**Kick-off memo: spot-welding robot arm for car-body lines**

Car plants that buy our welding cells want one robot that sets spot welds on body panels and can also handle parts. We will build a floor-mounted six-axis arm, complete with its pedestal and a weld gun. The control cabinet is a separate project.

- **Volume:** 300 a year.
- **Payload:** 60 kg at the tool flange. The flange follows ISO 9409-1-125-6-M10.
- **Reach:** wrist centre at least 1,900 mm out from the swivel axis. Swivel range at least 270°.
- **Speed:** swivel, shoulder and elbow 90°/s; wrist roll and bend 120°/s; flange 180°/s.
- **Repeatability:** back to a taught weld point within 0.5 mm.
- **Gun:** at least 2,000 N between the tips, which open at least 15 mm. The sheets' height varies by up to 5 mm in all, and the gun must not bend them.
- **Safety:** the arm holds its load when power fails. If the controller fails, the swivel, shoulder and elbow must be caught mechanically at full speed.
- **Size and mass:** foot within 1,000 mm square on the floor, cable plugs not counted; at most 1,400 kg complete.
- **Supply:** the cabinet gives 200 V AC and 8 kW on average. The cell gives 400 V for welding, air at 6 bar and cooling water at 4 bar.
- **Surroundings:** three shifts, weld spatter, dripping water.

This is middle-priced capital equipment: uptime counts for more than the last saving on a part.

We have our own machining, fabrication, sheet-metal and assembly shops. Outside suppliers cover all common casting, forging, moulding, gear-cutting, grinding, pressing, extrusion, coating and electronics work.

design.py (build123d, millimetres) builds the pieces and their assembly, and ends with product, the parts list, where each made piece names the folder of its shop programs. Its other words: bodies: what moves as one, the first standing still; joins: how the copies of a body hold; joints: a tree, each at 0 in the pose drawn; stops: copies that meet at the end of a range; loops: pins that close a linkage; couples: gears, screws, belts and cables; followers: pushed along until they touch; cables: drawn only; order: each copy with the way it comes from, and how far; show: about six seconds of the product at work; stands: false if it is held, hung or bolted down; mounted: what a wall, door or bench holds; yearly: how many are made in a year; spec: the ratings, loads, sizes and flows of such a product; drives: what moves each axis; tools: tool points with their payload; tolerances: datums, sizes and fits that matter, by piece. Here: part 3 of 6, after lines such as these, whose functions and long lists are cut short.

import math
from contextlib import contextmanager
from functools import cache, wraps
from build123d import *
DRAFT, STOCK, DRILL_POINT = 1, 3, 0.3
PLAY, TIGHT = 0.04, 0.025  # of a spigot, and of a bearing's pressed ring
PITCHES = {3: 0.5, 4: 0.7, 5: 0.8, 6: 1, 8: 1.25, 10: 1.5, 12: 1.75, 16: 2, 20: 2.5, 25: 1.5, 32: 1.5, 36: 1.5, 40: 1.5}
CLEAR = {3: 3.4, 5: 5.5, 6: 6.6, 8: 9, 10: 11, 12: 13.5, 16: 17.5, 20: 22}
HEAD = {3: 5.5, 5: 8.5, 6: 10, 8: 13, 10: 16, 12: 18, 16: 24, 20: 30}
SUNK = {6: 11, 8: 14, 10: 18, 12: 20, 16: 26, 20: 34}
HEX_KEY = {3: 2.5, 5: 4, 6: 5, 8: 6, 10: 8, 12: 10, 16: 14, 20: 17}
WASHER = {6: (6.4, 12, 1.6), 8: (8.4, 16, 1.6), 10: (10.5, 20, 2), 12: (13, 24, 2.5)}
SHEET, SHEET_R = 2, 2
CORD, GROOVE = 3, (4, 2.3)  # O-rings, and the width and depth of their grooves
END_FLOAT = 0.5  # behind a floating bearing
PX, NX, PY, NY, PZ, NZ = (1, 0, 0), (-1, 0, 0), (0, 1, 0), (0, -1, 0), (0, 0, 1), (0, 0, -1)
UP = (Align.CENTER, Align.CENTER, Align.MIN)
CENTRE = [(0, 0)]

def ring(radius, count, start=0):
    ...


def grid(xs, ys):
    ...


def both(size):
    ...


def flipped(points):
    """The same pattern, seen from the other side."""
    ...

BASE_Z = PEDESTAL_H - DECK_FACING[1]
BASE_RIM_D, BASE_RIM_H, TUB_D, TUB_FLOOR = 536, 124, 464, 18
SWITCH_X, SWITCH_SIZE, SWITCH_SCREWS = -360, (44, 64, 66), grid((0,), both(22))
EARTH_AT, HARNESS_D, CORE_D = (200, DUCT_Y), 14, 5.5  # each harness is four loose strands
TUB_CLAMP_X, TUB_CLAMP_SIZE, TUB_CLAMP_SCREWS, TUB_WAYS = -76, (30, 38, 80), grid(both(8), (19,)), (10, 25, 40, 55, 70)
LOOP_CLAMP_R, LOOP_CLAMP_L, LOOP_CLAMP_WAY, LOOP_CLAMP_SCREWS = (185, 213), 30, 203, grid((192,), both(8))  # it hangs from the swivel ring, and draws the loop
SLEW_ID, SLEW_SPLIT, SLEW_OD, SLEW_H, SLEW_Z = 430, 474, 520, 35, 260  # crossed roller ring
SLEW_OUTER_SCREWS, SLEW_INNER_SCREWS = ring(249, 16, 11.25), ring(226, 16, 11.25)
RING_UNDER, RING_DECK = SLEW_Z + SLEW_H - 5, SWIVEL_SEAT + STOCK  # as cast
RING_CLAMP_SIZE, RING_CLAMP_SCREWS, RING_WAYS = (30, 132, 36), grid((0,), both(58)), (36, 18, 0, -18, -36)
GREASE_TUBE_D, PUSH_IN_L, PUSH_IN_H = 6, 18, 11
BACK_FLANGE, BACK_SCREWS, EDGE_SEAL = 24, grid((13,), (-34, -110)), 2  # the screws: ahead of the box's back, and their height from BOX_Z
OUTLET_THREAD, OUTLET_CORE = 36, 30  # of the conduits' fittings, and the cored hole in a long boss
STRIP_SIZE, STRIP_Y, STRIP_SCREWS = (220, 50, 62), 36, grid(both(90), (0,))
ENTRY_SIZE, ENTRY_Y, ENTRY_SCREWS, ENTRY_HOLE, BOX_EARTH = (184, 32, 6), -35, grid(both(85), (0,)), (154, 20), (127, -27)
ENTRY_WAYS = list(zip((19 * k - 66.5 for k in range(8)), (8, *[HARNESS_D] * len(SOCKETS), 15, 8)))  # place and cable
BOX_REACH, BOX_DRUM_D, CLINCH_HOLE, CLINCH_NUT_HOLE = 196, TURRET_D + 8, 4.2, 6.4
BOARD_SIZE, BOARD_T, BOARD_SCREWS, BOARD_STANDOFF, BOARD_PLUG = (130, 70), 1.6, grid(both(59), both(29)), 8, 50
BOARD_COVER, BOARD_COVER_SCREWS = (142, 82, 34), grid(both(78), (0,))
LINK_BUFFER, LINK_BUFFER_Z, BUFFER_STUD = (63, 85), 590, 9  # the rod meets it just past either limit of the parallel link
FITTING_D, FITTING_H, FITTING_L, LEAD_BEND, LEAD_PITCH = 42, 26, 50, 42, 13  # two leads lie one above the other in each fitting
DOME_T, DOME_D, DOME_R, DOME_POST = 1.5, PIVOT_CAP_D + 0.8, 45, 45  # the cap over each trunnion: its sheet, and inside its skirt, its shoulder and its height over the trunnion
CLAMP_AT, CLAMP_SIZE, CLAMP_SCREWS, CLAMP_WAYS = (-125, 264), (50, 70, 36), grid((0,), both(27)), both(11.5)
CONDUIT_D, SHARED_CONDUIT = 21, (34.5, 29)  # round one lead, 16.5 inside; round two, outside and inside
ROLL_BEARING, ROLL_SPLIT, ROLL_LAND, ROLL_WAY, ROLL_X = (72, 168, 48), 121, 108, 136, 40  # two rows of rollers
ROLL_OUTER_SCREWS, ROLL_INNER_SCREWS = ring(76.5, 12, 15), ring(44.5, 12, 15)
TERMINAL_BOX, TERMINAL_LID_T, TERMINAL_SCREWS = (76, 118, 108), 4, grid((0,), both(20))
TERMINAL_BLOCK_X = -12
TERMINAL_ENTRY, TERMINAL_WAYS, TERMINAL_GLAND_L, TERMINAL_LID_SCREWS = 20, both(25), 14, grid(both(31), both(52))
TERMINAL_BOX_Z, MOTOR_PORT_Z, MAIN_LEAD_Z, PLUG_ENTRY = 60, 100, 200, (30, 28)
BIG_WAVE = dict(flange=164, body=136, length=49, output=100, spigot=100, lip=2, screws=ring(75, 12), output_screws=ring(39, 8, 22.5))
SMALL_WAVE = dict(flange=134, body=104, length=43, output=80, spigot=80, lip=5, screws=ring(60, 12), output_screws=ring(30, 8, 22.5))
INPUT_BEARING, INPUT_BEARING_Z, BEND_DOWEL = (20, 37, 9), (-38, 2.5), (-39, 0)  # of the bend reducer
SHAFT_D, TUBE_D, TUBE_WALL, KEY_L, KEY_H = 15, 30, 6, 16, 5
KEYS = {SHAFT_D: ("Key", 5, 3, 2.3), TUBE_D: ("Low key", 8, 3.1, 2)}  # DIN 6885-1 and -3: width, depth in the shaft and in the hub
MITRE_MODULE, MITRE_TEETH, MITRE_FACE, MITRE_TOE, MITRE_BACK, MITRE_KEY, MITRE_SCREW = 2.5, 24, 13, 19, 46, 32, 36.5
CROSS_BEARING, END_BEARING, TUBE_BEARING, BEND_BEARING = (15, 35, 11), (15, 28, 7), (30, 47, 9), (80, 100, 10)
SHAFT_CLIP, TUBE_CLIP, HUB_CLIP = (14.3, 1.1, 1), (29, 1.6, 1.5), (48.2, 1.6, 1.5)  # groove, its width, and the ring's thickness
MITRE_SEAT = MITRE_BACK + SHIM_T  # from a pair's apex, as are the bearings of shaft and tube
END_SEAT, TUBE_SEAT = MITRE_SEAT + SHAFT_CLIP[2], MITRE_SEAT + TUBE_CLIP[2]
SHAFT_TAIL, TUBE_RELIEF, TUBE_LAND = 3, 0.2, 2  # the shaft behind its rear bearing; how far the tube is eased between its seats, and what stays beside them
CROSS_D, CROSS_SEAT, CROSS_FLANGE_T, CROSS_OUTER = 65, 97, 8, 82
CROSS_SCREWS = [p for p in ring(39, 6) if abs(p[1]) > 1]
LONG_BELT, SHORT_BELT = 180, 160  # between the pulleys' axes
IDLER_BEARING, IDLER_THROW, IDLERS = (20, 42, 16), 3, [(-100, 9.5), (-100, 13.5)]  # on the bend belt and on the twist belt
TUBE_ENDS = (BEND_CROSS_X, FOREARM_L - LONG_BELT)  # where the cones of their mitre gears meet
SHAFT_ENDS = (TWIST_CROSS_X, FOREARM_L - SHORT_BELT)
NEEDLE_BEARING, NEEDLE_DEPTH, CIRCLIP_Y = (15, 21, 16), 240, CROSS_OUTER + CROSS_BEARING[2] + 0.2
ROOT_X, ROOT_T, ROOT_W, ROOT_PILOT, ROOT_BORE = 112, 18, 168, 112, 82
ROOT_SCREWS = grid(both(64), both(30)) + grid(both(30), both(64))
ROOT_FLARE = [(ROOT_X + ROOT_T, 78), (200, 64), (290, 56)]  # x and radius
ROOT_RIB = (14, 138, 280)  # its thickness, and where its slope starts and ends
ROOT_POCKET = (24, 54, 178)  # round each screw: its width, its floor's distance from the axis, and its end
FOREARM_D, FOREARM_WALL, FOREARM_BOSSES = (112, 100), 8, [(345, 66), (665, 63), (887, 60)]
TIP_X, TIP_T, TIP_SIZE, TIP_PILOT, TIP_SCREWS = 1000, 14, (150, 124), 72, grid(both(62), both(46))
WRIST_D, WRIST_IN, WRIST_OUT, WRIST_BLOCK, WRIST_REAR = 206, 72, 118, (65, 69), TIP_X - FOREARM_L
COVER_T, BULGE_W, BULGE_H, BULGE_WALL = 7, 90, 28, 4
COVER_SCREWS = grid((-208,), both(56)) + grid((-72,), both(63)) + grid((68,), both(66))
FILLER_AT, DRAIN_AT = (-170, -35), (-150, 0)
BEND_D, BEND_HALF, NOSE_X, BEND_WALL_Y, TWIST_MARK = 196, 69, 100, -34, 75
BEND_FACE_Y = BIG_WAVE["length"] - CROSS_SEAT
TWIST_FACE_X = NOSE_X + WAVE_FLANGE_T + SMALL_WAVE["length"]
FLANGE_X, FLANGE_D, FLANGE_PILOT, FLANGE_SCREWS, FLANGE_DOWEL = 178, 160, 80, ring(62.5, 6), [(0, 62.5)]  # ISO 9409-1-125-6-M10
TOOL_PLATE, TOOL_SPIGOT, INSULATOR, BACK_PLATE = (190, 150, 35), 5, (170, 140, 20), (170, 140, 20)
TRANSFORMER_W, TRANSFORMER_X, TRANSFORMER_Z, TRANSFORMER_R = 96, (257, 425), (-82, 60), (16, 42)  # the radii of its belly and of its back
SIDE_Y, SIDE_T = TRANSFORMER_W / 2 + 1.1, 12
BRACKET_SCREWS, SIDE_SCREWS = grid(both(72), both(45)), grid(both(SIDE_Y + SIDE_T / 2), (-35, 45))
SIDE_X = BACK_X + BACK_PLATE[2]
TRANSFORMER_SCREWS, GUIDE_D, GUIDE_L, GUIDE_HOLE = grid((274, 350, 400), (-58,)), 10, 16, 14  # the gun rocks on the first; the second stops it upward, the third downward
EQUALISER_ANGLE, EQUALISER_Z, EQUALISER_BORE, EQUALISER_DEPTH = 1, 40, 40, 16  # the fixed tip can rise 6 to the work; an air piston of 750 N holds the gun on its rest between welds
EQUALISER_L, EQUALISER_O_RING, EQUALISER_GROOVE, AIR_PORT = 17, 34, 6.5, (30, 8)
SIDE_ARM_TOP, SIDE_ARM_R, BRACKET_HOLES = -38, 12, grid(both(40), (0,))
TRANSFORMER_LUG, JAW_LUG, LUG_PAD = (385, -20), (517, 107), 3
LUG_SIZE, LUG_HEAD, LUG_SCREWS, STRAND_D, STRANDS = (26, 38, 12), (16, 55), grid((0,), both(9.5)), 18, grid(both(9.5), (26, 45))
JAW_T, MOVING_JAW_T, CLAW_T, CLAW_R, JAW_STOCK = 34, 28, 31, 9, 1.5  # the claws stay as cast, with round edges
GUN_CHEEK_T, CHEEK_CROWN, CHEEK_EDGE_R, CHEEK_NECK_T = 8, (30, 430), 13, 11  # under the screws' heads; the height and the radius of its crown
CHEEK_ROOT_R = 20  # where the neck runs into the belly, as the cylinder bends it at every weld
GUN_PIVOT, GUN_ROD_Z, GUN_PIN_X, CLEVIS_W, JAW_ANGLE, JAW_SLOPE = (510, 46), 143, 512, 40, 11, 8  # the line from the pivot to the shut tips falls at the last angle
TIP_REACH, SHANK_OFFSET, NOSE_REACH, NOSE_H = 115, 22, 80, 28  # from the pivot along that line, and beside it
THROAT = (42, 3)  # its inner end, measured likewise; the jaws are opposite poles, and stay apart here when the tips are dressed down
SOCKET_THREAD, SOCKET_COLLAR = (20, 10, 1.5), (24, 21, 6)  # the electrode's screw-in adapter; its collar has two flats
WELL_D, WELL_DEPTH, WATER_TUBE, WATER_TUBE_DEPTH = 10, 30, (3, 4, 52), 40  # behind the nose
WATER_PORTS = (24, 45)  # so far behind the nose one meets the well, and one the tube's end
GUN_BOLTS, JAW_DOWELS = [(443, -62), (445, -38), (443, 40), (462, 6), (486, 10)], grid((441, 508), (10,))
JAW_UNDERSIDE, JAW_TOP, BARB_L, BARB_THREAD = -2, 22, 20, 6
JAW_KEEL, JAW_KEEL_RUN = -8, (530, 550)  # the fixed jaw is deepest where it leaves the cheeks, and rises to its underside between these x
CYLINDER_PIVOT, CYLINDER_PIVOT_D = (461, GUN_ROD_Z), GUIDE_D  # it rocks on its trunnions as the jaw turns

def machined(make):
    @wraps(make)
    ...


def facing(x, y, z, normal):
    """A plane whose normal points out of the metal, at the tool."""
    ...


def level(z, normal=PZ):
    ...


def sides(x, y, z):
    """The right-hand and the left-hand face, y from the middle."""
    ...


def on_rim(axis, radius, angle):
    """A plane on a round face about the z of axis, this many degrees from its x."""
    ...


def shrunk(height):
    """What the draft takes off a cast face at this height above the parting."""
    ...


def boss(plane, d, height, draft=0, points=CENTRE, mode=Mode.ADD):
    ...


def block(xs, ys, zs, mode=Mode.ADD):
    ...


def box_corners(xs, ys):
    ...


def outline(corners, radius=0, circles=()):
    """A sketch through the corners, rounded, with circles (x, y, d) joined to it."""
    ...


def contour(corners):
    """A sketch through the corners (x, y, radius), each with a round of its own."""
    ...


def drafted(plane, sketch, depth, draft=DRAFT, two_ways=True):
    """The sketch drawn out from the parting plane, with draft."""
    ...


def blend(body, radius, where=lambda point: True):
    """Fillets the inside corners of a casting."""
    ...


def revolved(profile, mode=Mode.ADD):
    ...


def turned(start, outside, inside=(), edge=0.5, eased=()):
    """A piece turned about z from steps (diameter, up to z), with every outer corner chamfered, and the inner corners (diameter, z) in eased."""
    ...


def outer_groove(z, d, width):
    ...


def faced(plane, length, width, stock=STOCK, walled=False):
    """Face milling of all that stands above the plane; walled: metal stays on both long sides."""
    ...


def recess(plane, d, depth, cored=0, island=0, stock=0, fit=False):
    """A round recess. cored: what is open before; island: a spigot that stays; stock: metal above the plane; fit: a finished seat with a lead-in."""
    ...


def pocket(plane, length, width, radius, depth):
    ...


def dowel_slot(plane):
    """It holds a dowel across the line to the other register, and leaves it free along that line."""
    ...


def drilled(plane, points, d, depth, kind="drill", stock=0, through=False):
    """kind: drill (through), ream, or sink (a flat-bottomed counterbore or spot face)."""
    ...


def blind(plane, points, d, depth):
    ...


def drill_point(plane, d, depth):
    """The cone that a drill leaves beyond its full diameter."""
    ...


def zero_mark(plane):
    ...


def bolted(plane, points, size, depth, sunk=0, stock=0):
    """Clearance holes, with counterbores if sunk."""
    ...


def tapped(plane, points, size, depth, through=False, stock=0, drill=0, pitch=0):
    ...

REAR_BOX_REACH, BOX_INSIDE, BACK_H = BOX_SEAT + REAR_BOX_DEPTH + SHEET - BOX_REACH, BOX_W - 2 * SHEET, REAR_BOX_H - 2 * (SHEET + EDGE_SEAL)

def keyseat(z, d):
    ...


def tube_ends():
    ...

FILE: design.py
def tube_clips():
    """Where a snap ring lies on each side of the rear and of the front bearing."""
    bearings = TUBE_ENDS[0] + TUBE_SEAT, TUBE_ENDS[1] - TUBE_SEAT - TUBE_BEARING[2]
    return [z + beside for z in bearings for beside in (-TUBE_CLIP[2], TUBE_BEARING[2])]


def shaft_clips():
    """Where a circlip lies on each side of the rear bearing, and between the front gear and its bearing."""
    rear = SHAFT_ENDS[0] - END_SEAT
    return [rear - END_BEARING[2] - SHAFT_CLIP[2], rear, SHAFT_ENDS[1] + MITRE_SEAT]


def clip_grooves(places, clip):
    """Each is (start, diameter, width)."""
    d, width, thick = clip
    return [(z - (width - thick) / 2, d, width) for z in places]


def lead_ins(d, start, end):
    """The corners (radius, z) at both ends of a shaft."""
    return [(d / 2 - 0.5, start), (d / 2, start + 0.5)], [(d / 2, end - 0.5), (d / 2 - 0.5, end)]


def tube_relief():
    """The roll flange's bearing slides freely along it to its seat."""
    r, start, end = TUBE_D / 2, ROOT_X + 4 + TUBE_LAND, tube_clips()[2] - TUBE_LAND
    return [(r, start), (r - TUBE_RELIEF, start + 2), (r - TUBE_RELIEF, end - 2), (r, end)]


@machined
def make_bend_tube():
    """A sealed needle bearing is pressed in from each end, to keep the twist shaft from whirling."""
    start, end = (plane.origin.Z for plane in tube_ends())
    (rear, front), bore = lead_ins(TUBE_D, start, end), TUBE_D / 2 - TUBE_WALL
    with BuildPart() as tube:
        revolved([(bore, start), *rear, *tube_relief(), *front, (bore, end)])
        for groove in clip_grooves(tube_clips(), TUBE_CLIP):
            outer_groove(*groove)
        for end in tube_ends():
            blind(end, CENTRE, NEEDLE_BEARING[1] + 0.25, NEEDLE_DEPTH - NEEDLE_BEARING[2] - 4)
            drilled(end, CENTRE, NEEDLE_BEARING[1] - 0.03, NEEDLE_DEPTH, "ream")
            drill_point(end, NEEDLE_BEARING[1] - 0.25, NEEDLE_DEPTH)
        keyseat(TUBE_ENDS[0] + MITRE_KEY, TUBE_D)
        keyseat(TUBE_ENDS[1] - MITRE_KEY, TUBE_D)
    return tube.part


def shaft_ends():
    past = END_SEAT + END_BEARING[2]
    return SHAFT_ENDS[0] - past - SHAFT_TAIL, SHAFT_ENDS[1] + past


@machined
def make_twist_shaft():
    start, end = shaft_ends()
    rear, front = lead_ins(SHAFT_D, start, end)
    with BuildPart() as shaft:
        revolved([(0, start), *rear, *front, (0, end)])
        for groove in clip_grooves(shaft_clips(), SHAFT_CLIP):
            outer_groove(*groove)
        keyseat(SHAFT_ENDS[0] - MITRE_KEY, SHAFT_D)
        keyseat(SHAFT_ENDS[1] + MITRE_KEY, SHAFT_D)
    return shaft.part


# ======== Forearm and wrist
def along_x(profile, mode=Mode.ADD):
    revolve(outline(profile), Axis.X, mode=mode)


def root_flare():
    """The cone into which the tube swells, with a pocket for a screw on each side of each rib."""
    (neck, _), _, (end, _) = ROOT_FLARE
    wide, floor, pocket_end = ROOT_POCKET
    with BuildPart() as flare:
        with BuildSketch():
            with BuildLine():
                ThreePointArc(*ROOT_FLARE)
                Polyline(ROOT_FLARE[2], (end, 0), (neck, 0), ROOT_FLARE[0])
            make_face()
        revolve(axis=Axis.X)
        for turn in range(0, 360, 90):
            with BuildSketch(Plane(Rot(turn, 0, 0) * up(floor))), Locations(*grid((neck,), both(ROOT_SCREWS[0][1]))):
                SlotOverall(2 * (pocket_end - neck), wide)
            extrude(amount=ROOT_W / 2, mode=Mode.SUBTRACT)
    return flare.part


@cache
def forearm_outside():
    root, tip = (d / 2 for d in FOREARM_D)
    (neck, _), _, (end, _) = ROOT_FLARE
    thick, crest, toe = ROOT_RIB
    with BuildPart() as body:
        along_x([(end, 0), (end, root), (TIP_X - TIP_T, tip), (TIP_X, tip), (TIP_X, TIP_PILOT / 2 + 3), (TIP_X + 9, TIP_PILOT / 2 + 3), (TIP_X + 9, 0)])
        add(root_flare())
        extrude(Plane.YZ.offset(ROOT_X - STOCK) * outline(box_corners(both(ROOT_W / 2), both(ROOT_W / 2)), 50), amount=ROOT_T + STOCK)
        extrude(Plane.YZ.offset(TIP_X - TIP_T) * outline(box_corners(both(TIP_SIZE[0] / 2), both(TIP_SIZE[1] / 2)), 14), amount=TIP_T + STOCK)
        rib = [(neck - 5, ROOT_W / 2 - 1), (crest, ROOT_W / 2 - 1), (toe, root - 2)]
        with BuildPart(mode=Mode.PRIVATE) as ribs:
            extrude(outline(rib + flipped(rib[::-1])), amount=thick / 2, both=True)
            fillet([edge for edge in ribs.edges() if abs(edge.center().Y) > 1 and abs(edge.center().Z) > 1], 3)
        add([ribs.part, Rot(90, 0, 0) * ribs.part])
        for x, top in FOREARM_BOSSES:
            boss(facing(x, 0, 40, PZ), 36, top - 40, 5)
        blend(body, 4, lambda point: end < point.X < TIP_X)
    return body.part


@cache
def forearm_room():
    root, tip = (d / 2 - FOREARM_WALL for d in FOREARM_D)
    with BuildPart() as core:
        along_x([(ROOT_X - 25, 0), (ROOT_X - 25, ROOT_BORE / 2), (ROOT_X + 12, ROOT_BORE / 2), (ROOT_X + 30, root), (ROOT_POCKET[2], root), (ROOT_FLARE[1][0] + 5, root + 5), (ROOT_FLARE[2][0], root), (TIP_X - 40, tip), (TIP_X - 24, 20), (TIP_X + 30, 20), (TIP_X + 30, 0)])
    return core.part


@machined
def make_forearm():
    root, tip = facing(ROOT_X, 0, 0, NX), facing(TIP_X, 0, 0, PX)
    with BuildPart() as arm:
        add(forearm_outside())
        add(forearm_room(), mode=Mode.SUBTRACT)
        faced(root, ROOT_W + 4, ROOT_W + 4)
        recess(root, ROOT_PILOT, 5, cored=ROOT_BORE - 2, fit=True)
        bolted(root, ROOT_SCREWS, 10, ROOT_T)
        faced(tip.offset(6), 84, 84)
        recess(tip, 200, 0, island=TIP_PILOT - PLAY, stock=6)
        recess(tip.offset(6), TUBE_BEARING[1] + PLAY / 2, TIP_X + 6 + END_FLOAT - (TUBE_ENDS[1] - TUBE_SEAT - TUBE_BEARING[2]), cored=38, fit=True)
        pocket(facing(TIP_X + 6, 0, 30, PX).rotated((90, 0, 0)), 34, 14, 7, 6)  # for the mitre gear's set screw
        bolted(tip, TIP_SCREWS, 10, TIP_T)
        for x, top in FOREARM_BOSSES:
            tapped(facing(x, 0, top, PZ), CENTRE, 8, 10)
        zero_mark(facing(ROOT_X + 6, 0, ROOT_W / 2, PZ))
    return arm.part


def wrist_outline(grown=0):
    half = [(WRIST_REAR - grown, WRIST_BLOCK[0] + grown), (-60, WRIST_BLOCK[1] + grown)]
    return outline(half + [(x, -y) for x, y in half[::-1]], 5, [(0, 0, WRIST_D + 2 * grown)])


@cache
def wrist_housing_outside():
    with BuildPart() as body:
        add(drafted(Plane.XZ, wrist_outline(2), WRIST_OUT + STOCK))
        add(drafted(Plane.XZ, outline(box_corners((WRIST_REAR - 4.5, WRIST_REAR + 20), both(WRIST_BLOCK[0] - 1)), 4), WRIST_OUT - 2))
    return body.part

@cache
def wrist_housing_room():
    mouth = [(-92, 18), (-124, 73), (-124, 135), (135, 135)]  # it clears the bend housing's nose at either end of the range
    with BuildPart() as core:
        add(drafted(Plane.XZ, outline(mouth + [(x, -z) for x, z in mouth[::-1]], 3), WRIST_IN))
        boss(facing(0, -WRIST_IN, 0, PY), BEND_D + 6, 2 * WRIST_IN)
        for k, belt in enumerate((LONG_BELT, SHORT_BELT)):
            boss(sides(0, 0, 0)[k], BIG_WAVE["body"] - 5, WRIST_OUT, DRAFT)
            boss(sides(-belt, 0, 0)[k], CROSS_D - 12, WRIST_OUT)
            add(drafted(sides(0, CROSS_SEAT + STOCK, 0)[k], outline(box_corners((WRIST_REAR + 10, 0), both(43)), 10, [(0, 0, BIG_WAVE["flange"] - 3)]), 50, two_ways=False))
        extrude(Plane.XZ * outline(box_corners((WRIST_REAR + 14, -124), both(WRIST_BLOCK[0] - 11)), 12), amount=54, both=True)  # the mitre gears' room
        add(Solid.make_cylinder(TIP_PILOT / 2 - 4, 150, facing(-118, 0, 0, NX)) & drafted(Plane.XZ, outline(box_corners((WRIST_REAR - 40, 0), both(60))), 50))
    return core.part


def wrist_plug(x, y, side):
    """On the top (1) or the underside (-1) of the mitre gears' room."""
    height = WRIST_BLOCK[0] + 2 + (WRIST_BLOCK[1] - WRIST_BLOCK[0]) * (x - WRIST_REAR) / (-60 - WRIST_REAR) - shrunk(abs(y))
    return facing(x, y, side * height, (0, 0, side))


def bend_plugs():
    return [on_rim(level(0, NY), BEND_D / 2, angle) for angle in both(90)]


@machined
def make_wrist_housing():
    rear, room = facing(WRIST_REAR, 0, 0, NX), MITRE_BACK - SHORT_BELT - WRIST_REAR
    with BuildPart() as case:
        add(wrist_housing_outside())
        add(wrist_housing_room(), mode=Mode.SUBTRACT)
        faced(rear, 2 * WRIST_OUT + 10, 2 * WRIST_BLOCK[0] + 10, 4.5)
        recess(rear, TIP_PILOT - 2, room - 5, cored=TIP_PILOT - 10)
        recess(rear.offset(1 - room), TIP_PILOT - 2, 0, stock=STOCK + 1)
        recess(rear, TIP_PILOT, 7, cored=TIP_PILOT - 2, fit=True)
        seat_depth = 1 + END_SEAT - MITRE_BACK + END_BEARING[2] + END_FLOAT
        recess(rear.offset(1 - room), END_BEARING[1] + PLAY / 2, seat_depth, fit=True)
        drilled(rear.offset(1 - room - seat_depth), CENTRE, END_BEARING[1] - 4, 1, "sink")
        tapped(rear, TIP_SCREWS, 10, 24)
        for k, belt in enumerate((LONG_BELT, SHORT_BELT)):
            face, seat, cross = sides(0, WRIST_OUT, 0)[k], sides(0, CROSS_SEAT, 0)[k], sides(-belt, CROSS_SEAT, 0)[k]
            faced(sides(-58, WRIST_OUT, 0)[k], 334, WRIST_D + 10)
            recess(face, BIG_WAVE["flange"] + 4, WRIST_OUT - CROSS_SEAT, cored=BIG_WAVE["body"] - 12)
            pocket(sides(-137, WRIST_OUT, 0)[k], 154, 94, 11, WRIST_OUT - CROSS_SEAT)
            recess(seat, BIG_WAVE["body"] + PLAY, CROSS_SEAT - WRIST_IN, cored=BIG_WAVE["body"] - 12, fit=True)
            tapped(seat, BIG_WAVE["screws"], 6, 17)
            tapped(seat, [(IDLERS[k][0] + IDLER_THROW, IDLERS[k][1])], 6, 15)
            recess(cross, CROSS_D, CROSS_SEAT - 15, cored=CROSS_D - 13, fit=True)
            tapped(cross, CROSS_SCREWS, 6, 14)
            tapped(face, COVER_SCREWS, 6, 15)
        tapped(wrist_plug(*FILLER_AT, 1), CENTRE, 20, 16, through=True, pitch=1.5)
        tapped(wrist_plug(*DRAIN_AT, -1), CENTRE, 10, 16, through=True, pitch=1)
        zero_mark(facing(0, WRIST_IN + 8, WRIST_D / 2 + 2 - shrunk(WRIST_IN + 8), PZ))
    return case.part


@cache
def wrist_cover_outside():
    def bulge(inset, height):
        shape = outline(box_corners((WRIST_REAR + 1 + inset, 0), both(BULGE_W / 2 - inset - 0.1)), 6, [(0, 0, BULGE_W - 2 * inset)])
        with BuildPart() as body:
            add(drafted(level(-2), shape, height + 2, 2, two_ways=False))
            fillet(body.edges().group_by(Axis.Z)[-1], 4.5 - inset / 2)
        return body.part
    with BuildPart() as body:
        add(drafted(level(-2), wrist_outline(), COVER_T + 3, 2, two_ways=False))
        add(bulge(0, BULGE_H))
        blend(body, 3)
    return body.part, bulge(BULGE_WALL, BULGE_H - BULGE_WALL)


@machined
def make_wrist_cover():
    outside, room = wrist_cover_outside()
    with BuildPart() as cover:
        add(outside)
        add(room, mode=Mode.SUBTRACT)
        faced(facing(-58, 0, 0, NZ), 330, WRIST_D + 4, 2)
        bolted(level(0, NZ), COVER_SCREWS, 6, COVER_T + 1)
        drilled(level(COVER_T), COVER_SCREWS, SUNK[6], 0, "sink", stock=1)
    return cover.part


@cache
def bend_housing_outside():
    with BuildPart() as body:
        for middle, half in zip(sides(0, 0, 0), (BEND_HALF, BEND_HALF + STOCK)):
            boss(middle, BEND_D, half, DRAFT)
        add(Solid.make_cylinder(SMALL_WAVE["flange"] / 2, 80, facing(40, 0, 0, PX)) & drafted(Plane.XZ, outline(box_corners((0, NOSE_X + 4), both(90))), 80))
        boss(facing(0, BEND_FACE_Y - 6, 0, NY), BIG_WAVE["body"], 20, -3, mode=Mode.SUBTRACT)
        blend(body, 4)
    return body.part


@cache
def bend_housing_room():
    with BuildPart() as core:
        boss(facing(0, BEND_WALL_Y, 0, PY), BEND_D - 20, BEND_HALF - 14 - BEND_WALL_Y)
        fillet(core.edges().filter_by(GeomType.CIRCLE), 6)
        boss(facing(76, 0, 0, PX), SMALL_WAVE["flange"], 30, mode=Mode.SUBTRACT)
        boss(facing(0, 0, 0, PY), BEND_BEARING[1] - 8, BEND_HALF + 35, DRAFT)
        add(Solid.make_cylinder(34, 100, facing(50, 0, 0, PX)) & drafted(Plane.XZ, outline(box_corners((0, NOSE_X + 35), both(60))), 50))
    return core.part


@machined
def make_bend_housing():
    near, far, nose = facing(0, BEND_FACE_Y - 3, 0, NY), facing(0, BEND_HALF, 0, PY), facing(NOSE_X, 0, 0, PX)
    with BuildPart() as case:
        add(bend_housing_outside())
        add(bend_housing_room(), mode=Mode.SUBTRACT)
        recess(near, BIG_WAVE["body"] + 6, 0, stock=BEND_HALF + BEND_FACE_Y - 3)
        recess(near, BIG_WAVE["output"], 3, fit=True)
        recess(far, BEND_D + 4, 0, cored=BEND_BEARING[1] - 12, stock=STOCK)
        recess(far, BEND_BEARING[1] - 5, 15, cored=BEND_BEARING[1] - 12)
        recess(far, BEND_BEARING[1] + PLAY / 2, BEND_BEARING[2] + END_FLOAT, cored=BEND_BEARING[1] - 5, fit=True)
        wall = facing(0, BEND_WALL_Y, 0, PY)
        bolted(wall, BIG_WAVE["output_screws"], 8, BEND_WALL_Y - BEND_FACE_Y)
        drilled(wall, BIG_WAVE["output_screws"], WASHER[8][1] + 1, 8, "sink")
        drilled(facing(0, BEND_FACE_Y, 0, NY), [BEND_DOWEL], 7.98, BEND_WALL_Y - BEND_FACE_Y, "ream", through=True)
        faced(nose, SMALL_WAVE["flange"] + 4, SMALL_WAVE["flange"] + 4, 4)
        recess(nose, SMALL_WAVE["spigot"], 6, cored=66, fit=True)
        tapped(nose, SMALL_WAVE["screws"], 6, 17)
        for seat in bend_plugs():  # filler and drain
            tapped(seat, CENTRE, 10, 11, through=True, pitch=1)
        zero_mark(facing(0, BEND_HALF - 8, BEND_D / 2 - shrunk(BEND_HALF - 8), PZ))
        zero_mark(on_rim(nose.offset(-6), SMALL_WAVE["flange"] / 2, TWIST_MARK))
    return case.part


@machined
def make_tool_flange():
    """z runs along the tool, from the wrist centre."""
    floor = FLANGE_X - 8
    with BuildPart() as flange:
        turned(TWIST_FACE_X - 3.5, [(104, FLANGE_X - 20), (FLANGE_D, FLANGE_X)], [(SMALL_WAVE["output"] + PLAY, TWIST_FACE_X), (30, floor), (FLANGE_PILOT, FLANGE_X)], 1)
        bolted(level(floor), SMALL_WAVE["output_screws"], 8, floor - TWIST_FACE_X, sunk=8.5)
        tapped(level(FLANGE_X), FLANGE_SCREWS, 10, 20, through=True)
        drilled(level(FLANGE_X), FLANGE_DOWEL, 10, 12, "ream")
        zero_mark(on_rim(level(FLANGE_X - 14), FLANGE_D / 2, TWIST_MARK))
    return flange.part


# ======== Weld gun
@machined
def make_tool_plate():
    length, width, thick = TOOL_PLATE
    with BuildPart() as plate:
        block(both(length / 2), both(width / 2), (-TOOL_SPIGOT, thick))
        recess(level(0, NZ), 250, 0, island=FLANGE_PILOT - PLAY, stock=TOOL_SPIGOT)
        dowel_slot(facing(*FLANGE_DOWEL[0], 0, NZ).rotated((0, 0, 90)))
        bolted(level(thick), FLANGE_SCREWS, 10, thick, sunk=12)
        tapped(level(thick), BRACKET_SCREWS, 10, 24)
    return plate.part


@machined
def make_insulator():
    length, width, thick = INSULATOR
    with BuildPart() as plate:
        Box(length, width, thick, align=UP)
        bolted(level(thick), BRACKET_SCREWS, 10, thick)
    return plate.part


def air_port():
    """On the bracket's left edge; its drilling ends behind the equaliser's piston."""
    return facing(BACK_PLATE[0] / 2, *AIR_PORT, PX)


@machined
def make_bracket_back():
    length, width, thick = BACK_PLATE
    with BuildPart() as plate:
        Box(length, width, thick, align=UP)
        drilled(level(thick), BRACKET_SCREWS, 14, thick)
        recess(facing(0, EQUALISER_Z, thick, PZ), EQUALISER_BORE, EQUALISER_DEPTH, fit=True)
        bolted(level(0, NZ), [(x, -y) for x, y in SIDE_SCREWS], 6, thick, sunk=7)
        tapped(air_port(), CENTRE, 6, 7, drill=length / 2 - 15.5)
        blind(facing(-length / 2, 0, thick / 2 - 2, NX), BRACKET_HOLES, 6, 4)
    return plate.part


@machined
def make_equaliser_piston():
    """z runs forward; its nose bears on the transformer's back, and its tail is eased to let the air behind it."""
    with BuildPart() as piston:
        turned(0, [(EQUALISER_BORE - 6, 3.5), (EQUALISER_BORE - 0.15, EQUALISER_L - 3), (12, EQUALISER_L)])
        outer_groove(EQUALISER_GROOVE, EQUALISER_BORE - 2 * GROOVE[1] - 0.4, GROOVE[0])
    return piston.part


@machined
def make_bracket_bush():  # keeps the bracket's screws from bridging the insulator
    with BuildPart() as bush:
        turned(0.5 - BACK_PLATE[2], [(13.8, 0), (20, 3)], [(10.5, 3)], 0.3)
    return bush.part


def bracket_side_blank():
    """The root of its arm is rounded, as the gun's rest loads it at every weld."""
    root = (286, SIDE_ARM_TOP)
    with BuildSketch() as blank:
        add(outline([(SIDE_X, -70), (416, -70), (416, SIDE_ARM_TOP), root, (root[0], 50), (272, 70), (SIDE_X, 70)]))
        fillet(blank.vertices().sort_by_distance(root)[0], SIDE_ARM_R)
    return blank.sketch


@machined
def make_bracket_side():
    with BuildPart() as plate:
        extrude(bracket_side_blank(), amount=SIDE_T)
        pivot, upper, lower = TRANSFORMER_SCREWS
        drilled(level(SIDE_T), [pivot], GUIDE_D + 2, SIDE_T, "ream", through=True)
        room, rise = (GUIDE_HOLE - GUIDE_D + PLAY) / 2, (upper[0] - pivot[0]) * math.radians(EQUALISER_ANGLE)
        drilled(level(SIDE_T), [(upper[0], upper[1] + rise - room), (lower[0], lower[1] + room)], GUIDE_HOLE, SIDE_T)
        tapped(facing(SIDE_X, 0, SIDE_T / 2, NX), [(z, 0) for x, z in SIDE_SCREWS if x > 0], 6, 14)
    return plate.part


@cache
def gun_cheek_outside(hand):
    """Half of the gun's body, z outward from its joint face: a crowned belly, and a neck up to the cylinder's trunnion. hand is 1 on the right and -1 on the left."""
    joint, rear, (high, radius), (x, z) = level(-JAW_STOCK), TRANSFORMER_X[1] + 1, CHEEK_CROWN, CYLINDER_PIVOT
    belly = [(390, -84, 0), (460, -86, 28), (464, -40, 60), (482, -3, 24), (522, -3, 20), (543, 46, 34), (524, 78, 22), (390, 54, 0)]
    neck = [(x - 32, 45, 8), (x - 12, 76, CHEEK_ROOT_R), (x - 9, z - 36, 40), (x - 22, z + 20, 17), (x + 20, z + 20, 19), (x + 20, 74, CHEEK_ROOT_R), (x + 60, 66, 8), (x + 60, 45, 8)]
    with BuildPart() as body:
        add(drafted(joint, contour(belly), high + 5, 3, two_ways=False))
        add(Solid.make_sphere(radius, Plane((rear, 0, high - radius), x_dir=NZ, z_dir=PY)), mode=Mode.INTERSECT)
        fillet([edge for edge in body.faces().filter_by(GeomType.SPHERE)[0].edges() if edge.center().X > 400], CHEEK_EDGE_R)
        add(drafted(joint, outline(box_corners((rear, 600), both(150))), high + 5, two_ways=False), mode=Mode.INTERSECT)
        with BuildPart() as arm:
            add(drafted(joint, contour(neck), CHEEK_NECK_T + JAW_STOCK, 3, two_ways=False))
            fillet(arm.edges().group_by(Axis.Z)[-1], 6)
    return body.part if hand > 0 else mirror(body.part, Plane.XZ)


def gun_cheek(hand):
    """The pair carries the weld current from the transformer's lugs to the fixed jaw; the clamped faces are left bare, and go together with contact paste."""
    inside, seat, deep = level(0, NZ), level(GUN_CHEEK_T), CHEEK_CROWN[0] + 1
    outer = (lambda points: points) if hand > 0 else flipped
    inner = lambda points: flipped(outer(points))
    with BuildPart() as half:
        add(gun_cheek_outside(hand))
        faced(facing(485, hand * 39, 0, NZ), 124, 256, JAW_STOCK)
        bolted(inside, inner(GUN_BOLTS), 8, GUN_CHEEK_T + 1)
        dowel_slot(facing(*outer(JAW_DOWELS)[0], 0, NZ))
        drilled(inside, inner(JAW_DOWELS[1:]), 10, GUN_CHEEK_T + 2, "ream")
        drilled(inside, inner([CYLINDER_PIVOT]), CYLINDER_PIVOT_D + 2, CHEEK_NECK_T, "ream", through=True)
        drilled(inside, inner([GUN_PIVOT]), 16, GUN_CHEEK_T + 1, "ream", through=True)
        drilled(seat, outer(GUN_BOLTS), 20, 0, "sink", stock=deep - GUN_CHEEK_T)
        drilled(seat, outer([GUN_PIVOT]), 30, 0, "sink", stock=deep - GUN_CHEEK_T)
    return half.part


@machined
def make_gun_cheek():
    return gun_cheek(1)


@machined
def make_far_gun_cheek():
    return gun_cheek(-1)


def jaw_turn(side):
    """Of the fixed (-1) or the moving jaw's (1) shank, as the gun stands open."""
    return JAW_ANGLE * (side > 0) - JAW_SLOPE


def on_jaw(side, along, out, radius=0):
    """A corner so far from the pivot toward the tips, and so far outward from the line on which they meet."""
    spot = Vector(along, side * out).rotate(Axis.Z, jaw_turn(side)) + GUN_PIVOT
    return spot.X, spot.Y, radius


def electrode_seat(side):
    """On a jaw's nose; x points at the other jaw."""
    ahead = Vector(PX).rotate(Axis.Z, jaw_turn(side))
    return Plane(on_jaw(side, NOSE_REACH, SHANK_OFFSET), x_dir=ahead.rotate(Axis.Z, -90 * side), z_dir=ahead)


def claw(side, back):
    """A jaw with round edges: its throat curves out to the nose, and back lists its other corners, from the nose's outer edge round to the throat."""
    inner, outer, past = SHANK_OFFSET - NOSE_H / 2, SHANK_OFFSET + NOSE_H / 2, NOSE_REACH + 30
    throat = [on_jaw(side, *THROAT, 14), on_jaw(side, 62, inner, 40), on_jaw(side, past, inner, 12), on_jaw(side, past, outer - 2, 12)]
    with BuildPart() as body:
        add(drafted(Plane.XY, contour(throat + back), CLAW_T / 2))
        fillet([edge for face in body.faces().filter_by(Axis.Z) for edge in face.edges()], CLAW_R)
        kept = [on_jaw(side, along, out)[:2] for along, out in box_corners((-150, NOSE_REACH + JAW_STOCK + 0.3), both(150))]
        add(drafted(Plane.XY, outline(kept), CLAW_T), mode=Mode.INTERSECT)
    return body.part


@cache
def fixed_jaw_outside():
    x, heel = TRANSFORMER_X[1] + 3, GUN_PIVOT[0] + 12
    back = [(590, JAW_UNDERSIDE, 60), (JAW_KEEL_RUN[1], JAW_UNDERSIDE, 25), (JAW_KEEL_RUN[0], JAW_KEEL, 40), (480, JAW_KEEL, 11), (480, JAW_TOP, 11), (heel, JAW_TOP, 16)]
    pad = [(x, -12), (470, -12), (484, JAW_KEEL - 0.5), (heel, JAW_KEEL - 0.5), (heel, JAW_TOP + 0.5), (x, JAW_TOP + 0.5)]
    with BuildPart() as body:
        add(claw(-1, back))
        add(drafted(Plane.XY, outline(pad, 4), JAW_T / 2 + JAW_STOCK))
    return body.part


@cache
def moving_jaw_outside():
    (x, z), eye = GUN_PIVOT, GUN_ROD_Z + 14
    back = [on_jaw(1, 68, 40, 60), (539, 96, 12), (GUN_PIN_X + 14, eye, 13), (GUN_PIN_X - 14, eye, 13), (x - 22, z - 20, 20), (x + 10, z - 20, 20)]
    return claw(1, back)


def water_ports():
    """Into the well and to the tube's end of the fixed jaw, and of the moving jaw."""
    a, b, c, d = (electrode_seat(side).offset(-behind).origin for side in (-1, 1) for behind in WATER_PORTS)
    skin = CLAW_T / 2 + 0.5
    return facing(a.X, JAW_UNDERSIDE - 0.5, 0, NY), facing(b.X, b.Y, -skin, NZ), facing(c.X, c.Y, skin, PZ), facing(d.X, d.Y, -skin, NZ)


def cooled_seat(seat, ports, port_depths):
    """The water runs into the electrode through a tube, and comes back round it."""
    size, length, pitch = SOCKET_THREAD
    faced(seat, NOSE_H + 8, CLAW_T + 4, JAW_STOCK + 0.5)
    tapped(seat, CENTRE, size, length + 2.5, pitch=pitch)
    drill_point(seat, size - pitch, length + 2.5 + 2 * pitch)
    for d, depth in ((WELL_D, WELL_DEPTH), (WATER_TUBE[1] + 0.1, WATER_PORTS[1])):
        blind(seat, CENTRE, d, depth)
        drill_point(seat, d, depth)
    for port, depth in zip(ports, port_depths):
        tapped(port, CENTRE, 10, BARB_THREAD + 1.5, drill=depth, pitch=1)
        drill_point(port, 9, depth)


@machined
def make_fixed_jaw():
    with BuildPart() as jaw:
        add(fixed_jaw_outside())
        for z, normal in zip(both(JAW_T / 2), (NZ, PZ)):
            faced(facing(476, 5, z, normal), 102, 40, JAW_STOCK)
        bolted(level(JAW_T / 2), GUN_BOLTS[3:], 8, JAW_T)
        drilled(level(JAW_T / 2), JAW_DOWELS, 9.97, JAW_T, "ream", through=True)
        cooled_seat(electrode_seat(-1), water_ports()[:2], (16, 18))
    return jaw.part


def shunt_seats():
    """On the far side of the transformer and of the moving jaw's lever; the strands leave along x."""
    return Plane((*TRANSFORMER_LUG, -TRANSFORMER_W / 2 - LUG_PAD), x_dir=PY, z_dir=NZ), Plane((*JAW_LUG, -MOVING_JAW_T / 2), x_dir=NX, z_dir=NZ)


@machined
def make_moving_jaw():
    with BuildPart() as jaw:
        add(moving_jaw_outside())
        for z, normal in zip(both(CLAW_T / 2), (NZ, PZ)):
            pocket(facing(GUN_PIVOT[0], 92, z, normal).rotated((0, 0, 90)), 150, 50, 10, (CLAW_T - MOVING_JAW_T) / 2)
        drilled(level(MOVING_JAW_T / 2), [GUN_PIVOT], 20, MOVING_JAW_T, "ream", through=True)
        drilled(level(MOVING_JAW_T / 2), [(GUN_PIN_X, GUN_ROD_Z)], 10, MOVING_JAW_T, "ream", through=True)
        cooled_seat(electrode_seat(1), water_ports()[2:], (13, 18))
        tapped(shunt_seats()[1], LUG_SCREWS, 10, 17)  # on a face left bare
    return jaw.part


@machined
def make_jaw_bush():  # insulates the moving jaw
    with BuildPart() as bush:
        turned(0.5, [(20.04, MOVING_JAW_T / 2), (32, JAW_T / 2 - 0.3)], [(16.1, JAW_T / 2 - 0.3)], 0.3)
    return bush.part


@cache
def make_water_tube():
    with BuildPart() as tube:
        annulus(0, *WATER_TUBE)
    return tube.part


# ======== Bought parts
def annulus(z, bore, d, width):
    boss(level(z), d, width)
    boss(level(z), bore, width, mode=Mode.SUBTRACT)


def holes(plane, points, d, depth):
    boss(plane.offset(-depth), d, depth, points=points, mode=Mode.SUBTRACT)


def prism(plane, across, corners, height, turn=0, mode=Mode.ADD):
    with BuildSketch(plane, mode=Mode.PRIVATE) as shape:
        RegularPolygon(across / 2, corners, major_radius=False, rotation=turn)
    extrude(shape.sketch, amount=height, mode=mode)


def key_on(z, d, width=KEYS[SHAFT_D][1], length=KEY_L, proud=2):
    """The key that a bought shaft comes with, on +x."""
    with BuildSketch(Plane((d / 2 - 3, 0, z), x_dir=PZ, z_dir=PX), mode=Mode.PRIVATE) as shape:
        SlotOverall(length, width)
    extrude(shape.sketch, amount=3 + proud)


def keyed_bore(zs, d, *keyway):
    width, deep = keyway or KEYS[d][1::2]
    boss(level(zs[0]), d, zs[1] - zs[0], mode=Mode.SUBTRACT)
    block((0, d / 2 + deep), both(width / 2), zs, Mode.SUBTRACT)


@cache
def make_screw(size, length):  # ISO 4762
    head = HEAD[size] / 2
    with BuildPart() as screw:
        revolved([(0, -length), (size / 2 - 0.6, -length), (size / 2, 0.6 - length), (size / 2, 0), (head, 0), (head, 0.9 * size), (head - 0.1 * size, size), (0, size)])
        prism(level(0.45 * size), HEX_KEY[size], 6, size, mode=Mode.SUBTRACT)
    return screw.part


@cache
def make_shoulder_screw(d, length, size, tail, head, height):  # ISO 7379, its shoulder f9
    neck, shoulder = size / 2 - 0.7 * PITCHES[size], (d - PLAY) / 2
    with BuildPart() as screw:
        revolved([(0, -tail), (size / 2, -tail), (size / 2, -2.25 * PITCHES[size]), (neck, -2.25 * PITCHES[size]), (neck, 0), (shoulder, 0), (shoulder, length), (head / 2, length),
                  (head / 2, length + height - 0.8), (head / 2 - 0.8, length + height), (0, length + height)])
        prism(level(length + 0.4 * height), d / 2, 6, height, mode=Mode.SUBTRACT)
    return screw.part


@cache
def make_set_screw(size, length):  # ISO 4026
    with BuildPart() as screw:
        revolved([(0, -length), (size / 2 - 0.6, -length), (size / 2, 0.6 - length), (size / 2, 0), (0, 0)])
        prism(level(-0.4 * length), size / 2, 6, length, mode=Mode.SUBTRACT)
    return screw.part


@cache
def make_filler_plug():  # DIN 909
    with BuildPart() as plug:
        revolved([(0, -9), (9.4, -9), (10, -8.4), (10, 1), (0, 1)])
        prism(level(1), 17, 6, 6)
    return plug.part


@cache
def make_nut(size, across, height):
    with BuildPart() as nut:
        prism(level(0), across, 6, height)
        Hole(size / 2)
    return nut.part


@cache
def make_clinch_nut():
    with BuildPart() as nut:
        annulus(0, 5, 8.7, 2)
        annulus(-0.9, 5, CLINCH_NUT_HOLE, 0.9)
    return nut.part


@cache
def make_dowel(d, length):  # ISO 2338
    with BuildPart() as pin:
        boss(level(0), d, length)
        chamfer(pin.edges().filter_by(GeomType.CIRCLE), d / 10)
    return pin.part


@cache
def make_key(shaft):  # DIN 6885 A
    with BuildPart() as key:
        with BuildSketch():
            SlotOverall(KEY_L, KEYS[shaft][1])
        extrude(amount=KEY_H)
    return key.part


@cache
def make_circlip():  # DIN 472
    with BuildPart() as clip:
        annulus(0, 30, 37, 1.5)
        boss(level(0), 5.4, 1.5, points=grid(both(6), (-13.6,)))
        holes(level(1.5), grid(both(6), (-13.6,)), 2.5, 1.5)
        block(both(3.4), (-20, 0), (0, 1.5), Mode.SUBTRACT)
    return clip.part


@cache
def make_shaft_circlip():  # DIN 471
    groove, _, thick = SHAFT_CLIP
    with BuildPart() as clip:
        boss(level(0), groove + 3.6, thick, points=[(0, 0.4)])
        boss(level(0), 3.6, thick, points=grid(both(3.4), (-8.3,)))
        holes(level(thick), CENTRE, groove, thick)
        holes(level(thick), grid(both(3.4), (-8.3,)), 1.7, thick)
        block(both(1.65), (-15, 0), (0, thick), Mode.SUBTRACT)
    return clip.part


@cache
def make_snap_ring(bore, d, thick):
    with BuildPart() as clip:
        annulus(0, bore, d, thick)
        block(both(2), (-d, 0), (0, thick), Mode.SUBTRACT)
    return clip.part


@cache
def make_ring(bore, d, width):
    """A washer, a shim, a face seal, a hose clip, a needle bearing or a clinch standoff."""
    with BuildPart() as part:
        annulus(0, bore, d, width)
    return part.part


@cache
def make_o_ring(bore):
    with BuildPart() as seal:
        Torus((bore + CORD) / 2, CORD / 2)
    return seal.part


@cache
def make_shaft_seal(bore, d, width):  # DIN 3760
    """Its open side is +z, and its lip is drawn as it is sold, under the shaft's size."""
    r, deep = bore / 2, (d - bore) / 2
    shell = [(0.2, 0), (0.93, 0), (1, 0.1), (1, 1), (0.76, 1), (0.76, 0.28), (0.36, 0.28), (0.42, 0.92), (0.2, 0.92)]
    with BuildPart() as seal:
        revolved([(r + a * deep, b * width) for a, b in shell] + [(r - 0.3, 0.72 * width), (r + 0.18 * deep, 0.28 * width)])
    return seal.part


@cache
def make_flanged_bush():
    with BuildPart() as bush:
        annulus(-11, GUIDE_D, GUIDE_D + 2, 11)
        annulus(0, GUIDE_D, 18, 1)
    return bush.part


@cache
def make_push_in(elbow):
    """The tube leaves an elbow along +x, and a straight fitting along +z."""
    mouth = facing(PUSH_IN_L, 0, PUSH_IN_H, PX) if elbow else level(PUSH_IN_L)
    with BuildPart() as fitting:
        boss(level(0, NZ), 6, 5.5)
        prism(level(0), 11, 6, 5)
        boss(level(0), 10, PUSH_IN_H + 6)
        boss(mouth.offset(-PUSH_IN_L), 10.5, PUSH_IN_L)
        holes(mouth, CENTRE, GREASE_TUBE_D, 12)
        holes(mouth, CENTRE, 3, PUSH_IN_L)
        holes(level(-5.5, NZ), CENTRE, 3, PUSH_IN_H + 7)
    return fitting.part


@cache
def make_grease_nipple():  # DIN 71412 A
    with BuildPart() as nipple:
        revolved([(0, -5.5), (3, -5.5), (3, 3), (2.45, 4.4), (2.45, 5.8), (3.25, 6.8), (3.25, 7.9), (1.6, 10.5), (0, 10.5)])
        prism(level(0), 7, 6, 3, 30)
        holes(level(3), CENTRE, 2.5, 8.5)
    return nipple.part


@cache
def make_nipple_extension():
    with BuildPart() as post:
        prism(level(0), 13, 6, DOME_POST)
        boss(level(0, NZ), 6, 6)
        holes(level(DOME_POST), CENTRE, 6, 8)
        Hole(1.25)
    return post.part


@cache
def make_hose_barb():
    barbs = [corner for z in range(9, BARB_L, 4) for corner in ((3, z), (3.5, z))]
    with BuildPart() as fitting:
        revolved([(0, -BARB_THREAD), (5, -BARB_THREAD), (5, 0), (3, 0), *barbs, (3, BARB_L), (0, BARB_L)])
        prism(level(0), 14, 6, 5)
        Hole(2)
    return fitting.part


@cache
def make_lug(hole, width, thick, reach, tube):
    """The wire leaves along +x."""
    barrel = facing(reach, 0, tube / 2, NX)
    with BuildPart() as lug:
        boss(level(0), width, thick)
        block((0, reach / 2 + 2), both(width / 2), (0, thick))
        boss(barrel, tube, reach / 2)
        boss(barrel, 0.75 * tube, reach / 2 - 3, mode=Mode.SUBTRACT)
        holes(level(thick), CENTRE, hole, thick)
    return lug.part


@cache
def make_shunt_lug():
    """One end of the shunt: a foot, and a head into which the four strands are swaged."""
    (length, width, thick), (head, height) = LUG_SIZE, LUG_HEAD
    with BuildPart() as lug:
        Box(length, width, thick, align=UP)
        block((length / 2, length / 2 + head), both(width / 2), (0, height))
        holes(level(thick), LUG_SCREWS, CLEAR[10], thick)
        holes(facing(length / 2 + head, 0, 0, PX), STRANDS, STRAND_D - 2, 4)
    return lug.part


@cache
def make_standoff(length):
    with BuildPart() as post:
        prism(level(0), 10, 6, length)
        boss(level(0, NZ), 6, 8)
        holes(level(length), CENTRE, 6, 12)
    return post.part


@cache
def make_eye_bolt():  # DIN 580
    with BuildPart() as bolt:
        revolved([(0, -27), (8, -27), (8, 0), (17.5, 0), (17.5, 5), (10, 12), (0, 12)])
        with Locations(facing(0, 0, 32, NY)):
            Torus(24.5, 7)
    return bolt.part


@cache
def make_buffer(d, height):
    with BuildPart() as buffer:
        boss(level(0), d, height)
        fillet(buffer.edges().sort_by(Axis.Z)[-1], 3)
        boss(level(0, NZ), 10, BUFFER_STUD)
    return buffer.part


@cache
def make_proximity_switch():
    with BuildPart() as switch:
        Box(*SWITCH_SIZE, align=UP)
        fillet(switch.edges().filter_by(Axis.Z), 3)
        holes(level(SWITCH_SIZE[2]), SWITCH_SCREWS, CLEAR[6], SWITCH_SIZE[2])
        holes(level(SWITCH_SIZE[2]), SWITCH_SCREWS, SUNK[6], SWITCH_SIZE[2] - 12)
    return switch.part


@cache
def make_gland():
    with BuildPart() as gland:
        revolved([(0, -8), (16, -8), (16, 25), (13, 31), (0, 31)])
        prism(level(0), 36, 6, 7.4)
        prism(level(11), 36, 6, 13)
        Hole(10.5)
    return gland.part


@cache
def make_conduit_gland():
    (outside, inside), length = SHARED_CONDUIT, 31
    with BuildPart() as gland:
        boss(level(0, NZ), OUTLET_THREAD, 8)
        prism(level(0), FITTING_D + 4, 6, 7)
        boss(level(0), FITTING_D, length)
        holes(level(length), CENTRE, outside, 18)
        Hole(inside / 2)
    return gland.part


@cache
def make_conduit_fitting(legs):
    """An elbow for a shared conduit on -x, or a tee for two single ones; each lead has a swept way of its own."""
    with BuildPart() as fitting:
        revolved([(0, -8), (OUTLET_THREAD / 2, -8), (OUTLET_THREAD / 2, 0), (FITTING_D / 2, 0), (FITTING_D / 2, FITTING_H + 10), (14, FITTING_H + 16), (0, FITTING_H + 16)])
        prism(level(0), FITTING_D + 4, 6, 4.5)
        ways = [(-1, side) if legs == 1 else (side, side) for side in (1, -1)]
        mouths = [facing(leg * FITTING_L, side * (legs - 1) * LEAD_PITCH / 2, FITTING_H, (leg, 0, 0)) for leg, side in ways[:legs]]
        conduit = SHARED_CONDUIT[0] if legs == 1 else CONDUIT_D
        for mouth in mouths:
            boss(mouth.offset(-FITTING_L), FITTING_D - (1 if legs == 1 else 8), FITTING_L)
        for mouth in mouths:
            holes(mouth, CENTRE, conduit, FITTING_L - LEAD_BEND + 2)
        for leg, side in ways:
            with Locations(facing(leg * LEAD_BEND, side * LEAD_PITCH / 2, FITTING_H - LEAD_BEND, PY)):
                Torus(LEAD_BEND, LEAD_PITCH / 2 + 1, mode=Mode.SUBTRACT)
    return fitting.part


@cache
def make_outlet_plug():
    with BuildPart() as plug:
        boss(level(0, NZ), OUTLET_THREAD, 8)
        boss(level(0), FITTING_D + 4, 12)
        fillet(plug.edges().sort_by(Axis.Z)[-1], 4)
        prism(level(5), 14, 6, 8, mode=Mode.SUBTRACT)
    return plug.part


@cache
def make_socket(d, pins, key):
    bore = d - 8
    contacts, size = (ring(bore / 4, pins, 45), 3.6) if pins == 4 else (ring(bore / 3, pins - pins // 3) + ring(bore / 7, pins // 3), d / 20)
    with BuildPart() as socket:
        annulus(-14, bore, d, 34)
        annulus(0, bore, d + 10, 4)
        boss(level(-2), bore, 10)
        holes(level(8), contacts, size, 6)
        with Locations(Rot(0, 0, key)), Locations((bore / 2, 0, 8)):
            Box(2, 3, 12, align=UP)
    return socket.part


@cache
def make_motor_plug():
    with BuildPart() as plug:
        revolved([(0, -8), (10, -8), (10, 0), (14, 0), (14, 44), (11, 48), (0, 48)])
        boss(facing(0, 0, PLUG_ENTRY[1], PX), 27, PLUG_ENTRY[0])
        holes(facing(PLUG_ENTRY[0], 0, PLUG_ENTRY[1], PX), CENTRE, CONDUIT_D, PLUG_ENTRY[0] - 10)
    return plug.part


@cache
def make_terminal_box():
    width, length, height = TERMINAL_BOX
    with BuildPart() as box:
        Box(width, length, height, align=UP)
        fillet(box.edges().filter_by(Axis.Z), 5)
        block(both(width / 2 - 3), both(length / 2 - 3), (6, height), Mode.SUBTRACT)
        boss(level(0), 11, height, points=TERMINAL_LID_SCREWS)
        block((TERMINAL_BLOCK_X - 18, TERMINAL_BLOCK_X), both(42), (6, TERMINAL_ENTRY + 14))
        holes(level(height), TERMINAL_LID_SCREWS, 5, 15)
        holes(level(6), TERMINAL_SCREWS, CLEAR[5], 6)
        holes(level(6), grid((0,), both(MOTOR_PORT_Z - TERMINAL_BOX_Z)), 16, 6)
        glands = facing(width / 2 + TERMINAL_GLAND_L, 0, TERMINAL_ENTRY, PX)
        boss(glands.offset(-TERMINAL_GLAND_L), CONDUIT_D + 9, TERMINAL_GLAND_L, points=grid(TERMINAL_WAYS, (0,)))
        holes(glands, grid(TERMINAL_WAYS, (0,)), CONDUIT_D, TERMINAL_GLAND_L + 4)
    return box.part


@cache
def make_terminal_lid():
    with BuildPart() as lid:
        Box(*TERMINAL_BOX[:2], TERMINAL_LID_T, align=UP)
        fillet(lid.edges().filter_by(Axis.Z), 5)
        holes(level(TERMINAL_LID_T), TERMINAL_LID_SCREWS, CLEAR[5], TERMINAL_LID_T)
    return lid.part


@cache
def make_blanking_plug():
    with BuildPart() as plug:
        boss(level(0), CONDUIT_D + 4, 2)
        boss(level(0, NZ), CONDUIT_D + 0.4, TERMINAL_GLAND_L)
    return plug.part

@cache
def make_terminal_strip():
    """The wires enter its lower face, and its screws face the lid."""
    length, width, height = STRIP_SIZE
    with BuildPart() as strip:
        Box(length, width, height, align=UP)
        holes(level(height), grid(range(-99, 100, 18), both(13)), 9, 6)
        holes(level(0, NZ), STRIP_SCREWS, 6, 12)
    return strip.part


@cache
def make_entry_plate():
    top = level(ENTRY_SIZE[2])
    with BuildPart() as plate:
        Box(*ENTRY_SIZE, align=UP)
        holes(top, ENTRY_SCREWS, 6, ENTRY_SIZE[2])
        for x, d in ENTRY_WAYS:
            holes(top, [(x, 0)], d, ENTRY_SIZE[2])
    return plate.part


@cache
def make_edge_seal():
    """It clips over an edge that lies on y = 0; its bead is drawn as it is sold, higher than the gap."""
    with BuildPart() as strip:
        block(both(BOX_INSIDE / 2), (-5, 1.2 * EDGE_SEAL), (-1.5, SHEET + 1.5))
        block(both(BOX_INSIDE / 2), (-5, 0), (0, SHEET), Mode.SUBTRACT)
        for side in (1, -1):
            block(sorted((side * BOX_INSIDE / 2, side * (BOX_INSIDE / 2 - SHEET - SHEET_R))), (-5, 0), (0, SHEET + 1.5), Mode.SUBTRACT)
    return strip.part


@cache
def make_board_cover():
    length, width, height = BOARD_COVER
    with BuildPart() as cover:
        Box(length, width, height, align=UP)
        fillet(cover.edges().filter_by(Axis.Z), 5)
        block(both(BOARD_COVER_SCREWS[1][0] + 5), both(6), (BOARD_STANDOFF - SHEET, BOARD_STANDOFF))
        block(both(length / 2 - 2), both(width / 2 - 2), (0, height - 2), Mode.SUBTRACT)
        holes(level(height), BOARD_COVER_SCREWS, CLEAR[3], height)
        holes(level(height), grid(both(BOARD_PLUG), (0,)), 8, 2)
    return cover.part


@cache
def make_cable_clamp():
    length, width, height = CLAMP_SIZE
    with BuildPart() as clamp:
        Box(length, width, height, align=UP)
        fillet(clamp.edges().filter_by(Axis.Z), 5)
        holes(level(height), CLAMP_SCREWS, CLEAR[6], height)
        holes(facing(length / 2, 0, height / 2, PX), grid(CLAMP_WAYS, (0,)), CONDUIT_D, length)
    return clamp.part


@cache
def make_tub_clamp():
    length, width, height = TUB_CLAMP_SIZE
    with BuildPart() as clamp:
        block(both(length / 2), (-13, width - 13), (0, height))
        holes(level(height), TUB_CLAMP_SCREWS, CLEAR[6], height)
        holes(facing(length / 2, 0, 0, PX), grid((0,), TUB_WAYS), HARNESS_D, length)
    return clamp.part


@cache
def make_loop_clamp():
    """It hangs from z = 0, and x runs outward from the swivel's axis."""
    floor = BASE_Z + TUB_FLOOR + SHEET - RING_UNDER
    with BuildPart() as clamp:
        block(LOOP_CLAMP_R, both(LOOP_CLAMP_L / 2), (floor + 1.5, 0))
        fillet(clamp.edges().filter_by(Axis.Z), 3)
        holes(level(0), LOOP_CLAMP_SCREWS, 6, 15)
        holes(facing(LOOP_CLAMP_WAY, -LOOP_CLAMP_L / 2, floor, NY), grid((0,), TUB_WAYS), HARNESS_D, LOOP_CLAMP_L)
    return clamp.part


@cache
def make_ring_clamp():
    top = level(RING_CLAMP_SIZE[2])
    with BuildPart() as clamp:
        Box(*RING_CLAMP_SIZE, align=UP)
        holes(top, RING_CLAMP_SCREWS, CLEAR[6], RING_CLAMP_SIZE[2])
        holes(top, grid((0,), RING_WAYS), HARNESS_D, RING_CLAMP_SIZE[2])
    return clamp.part


# ---- Bearings
@cache
def make_ball_inner(bore, d, width):
    return make_ring(bore, bore + 0.32 * (d - bore), width)


@cache
def make_ball_outer(bore, d, width):
    """With its balls and seals."""
    with BuildPart() as outer:
        annulus(0, d - 0.32 * (d - bore), d, width)
        with BuildPart():
            annulus(0.6, bore + 0.32 * (d - bore) + 0.6, d, width - 1.2)
    return outer.part


def raceway(bore, d, width):
    start = bore / 2 + 0.29 * (d - bore)
    return start, start + 0.77 * width * math.tan(math.radians(16)), 0.77 * width


@cache
def make_taper_outer(bore, d, width):
    small, large, wide = raceway(bore, d, width)
    with BuildPart() as cup:
        revolved([(small, 0), (d / 2, 0), (d / 2, wide), (large, wide)])
    return cup.part


@cache
def make_taper_inner(bore, d, width):
    """With its rollers and cage."""
    small, large, wide = raceway(bore, d, width)
    rib = bore / 2 + 0.22 * (d - bore)
    with BuildPart() as cone:
        revolved([(bore / 2, 0), (small - 0.08, 0), (large - 0.08, wide), (rib, wide + 1.5), (rib, width), (bore / 2, width)])
    return cone.part


def roller_track(d, z, size):
    """The row of crossed rollers, as a ridge on the inner ring."""
    return [(d / 2, z - size), (d / 2 + size, z), (d / 2, z + size)]


@cache
def make_slew_outer():
    with BuildPart() as outer:
        revolved([(SLEW_OD / 2, SLEW_H - 2), (SLEW_OD / 2, 0), (SLEW_SPLIT / 2, 0), *roller_track(SLEW_SPLIT, 12, 5), (SLEW_SPLIT / 2, SLEW_H - 2)])
        holes(level(SLEW_H), SLEW_OUTER_SCREWS, CLEAR[10], SLEW_H)
        holes(level(SLEW_H), SLEW_OUTER_SCREWS, SUNK[10], 13)
    return outer.part


@cache
def make_slew_inner():
    track = SLEW_SPLIT - 0.2
    with BuildPart() as inner:
        revolved([(SLEW_ID / 2, SLEW_H), (SLEW_ID / 2, 2), (track / 2, 2), *roller_track(track, 12, 5), (track / 2, SLEW_H)])
        holes(level(SLEW_H), SLEW_INNER_SCREWS, 10, SLEW_H)
    return inner.part


@cache
def make_roll_outer():
    _, d, width = ROLL_BEARING
    with BuildPart() as outer:
        revolved([(d / 2, width), (d / 2, 0), (ROLL_SPLIT / 2, 0), *roller_track(ROLL_SPLIT, width / 4, 9), *roller_track(ROLL_SPLIT, 3 * width / 4, 9), (ROLL_SPLIT / 2, width)])
        holes(level(width), ROLL_OUTER_SCREWS, CLEAR[8], width)
    return outer.part


@cache
def make_roll_inner():
    (bore, _, width), track = ROLL_BEARING, ROLL_SPLIT - 0.2
    with BuildPart() as inner:
        revolved([(bore / 2, width), (bore / 2, 0), (track / 2, 0), *roller_track(track, width / 4, 9), *roller_track(track, 3 * width / 4, 9), (track / 2, width)])
        holes(level(width), ROLL_INNER_SCREWS, CLEAR[10], width)
    return inner.part
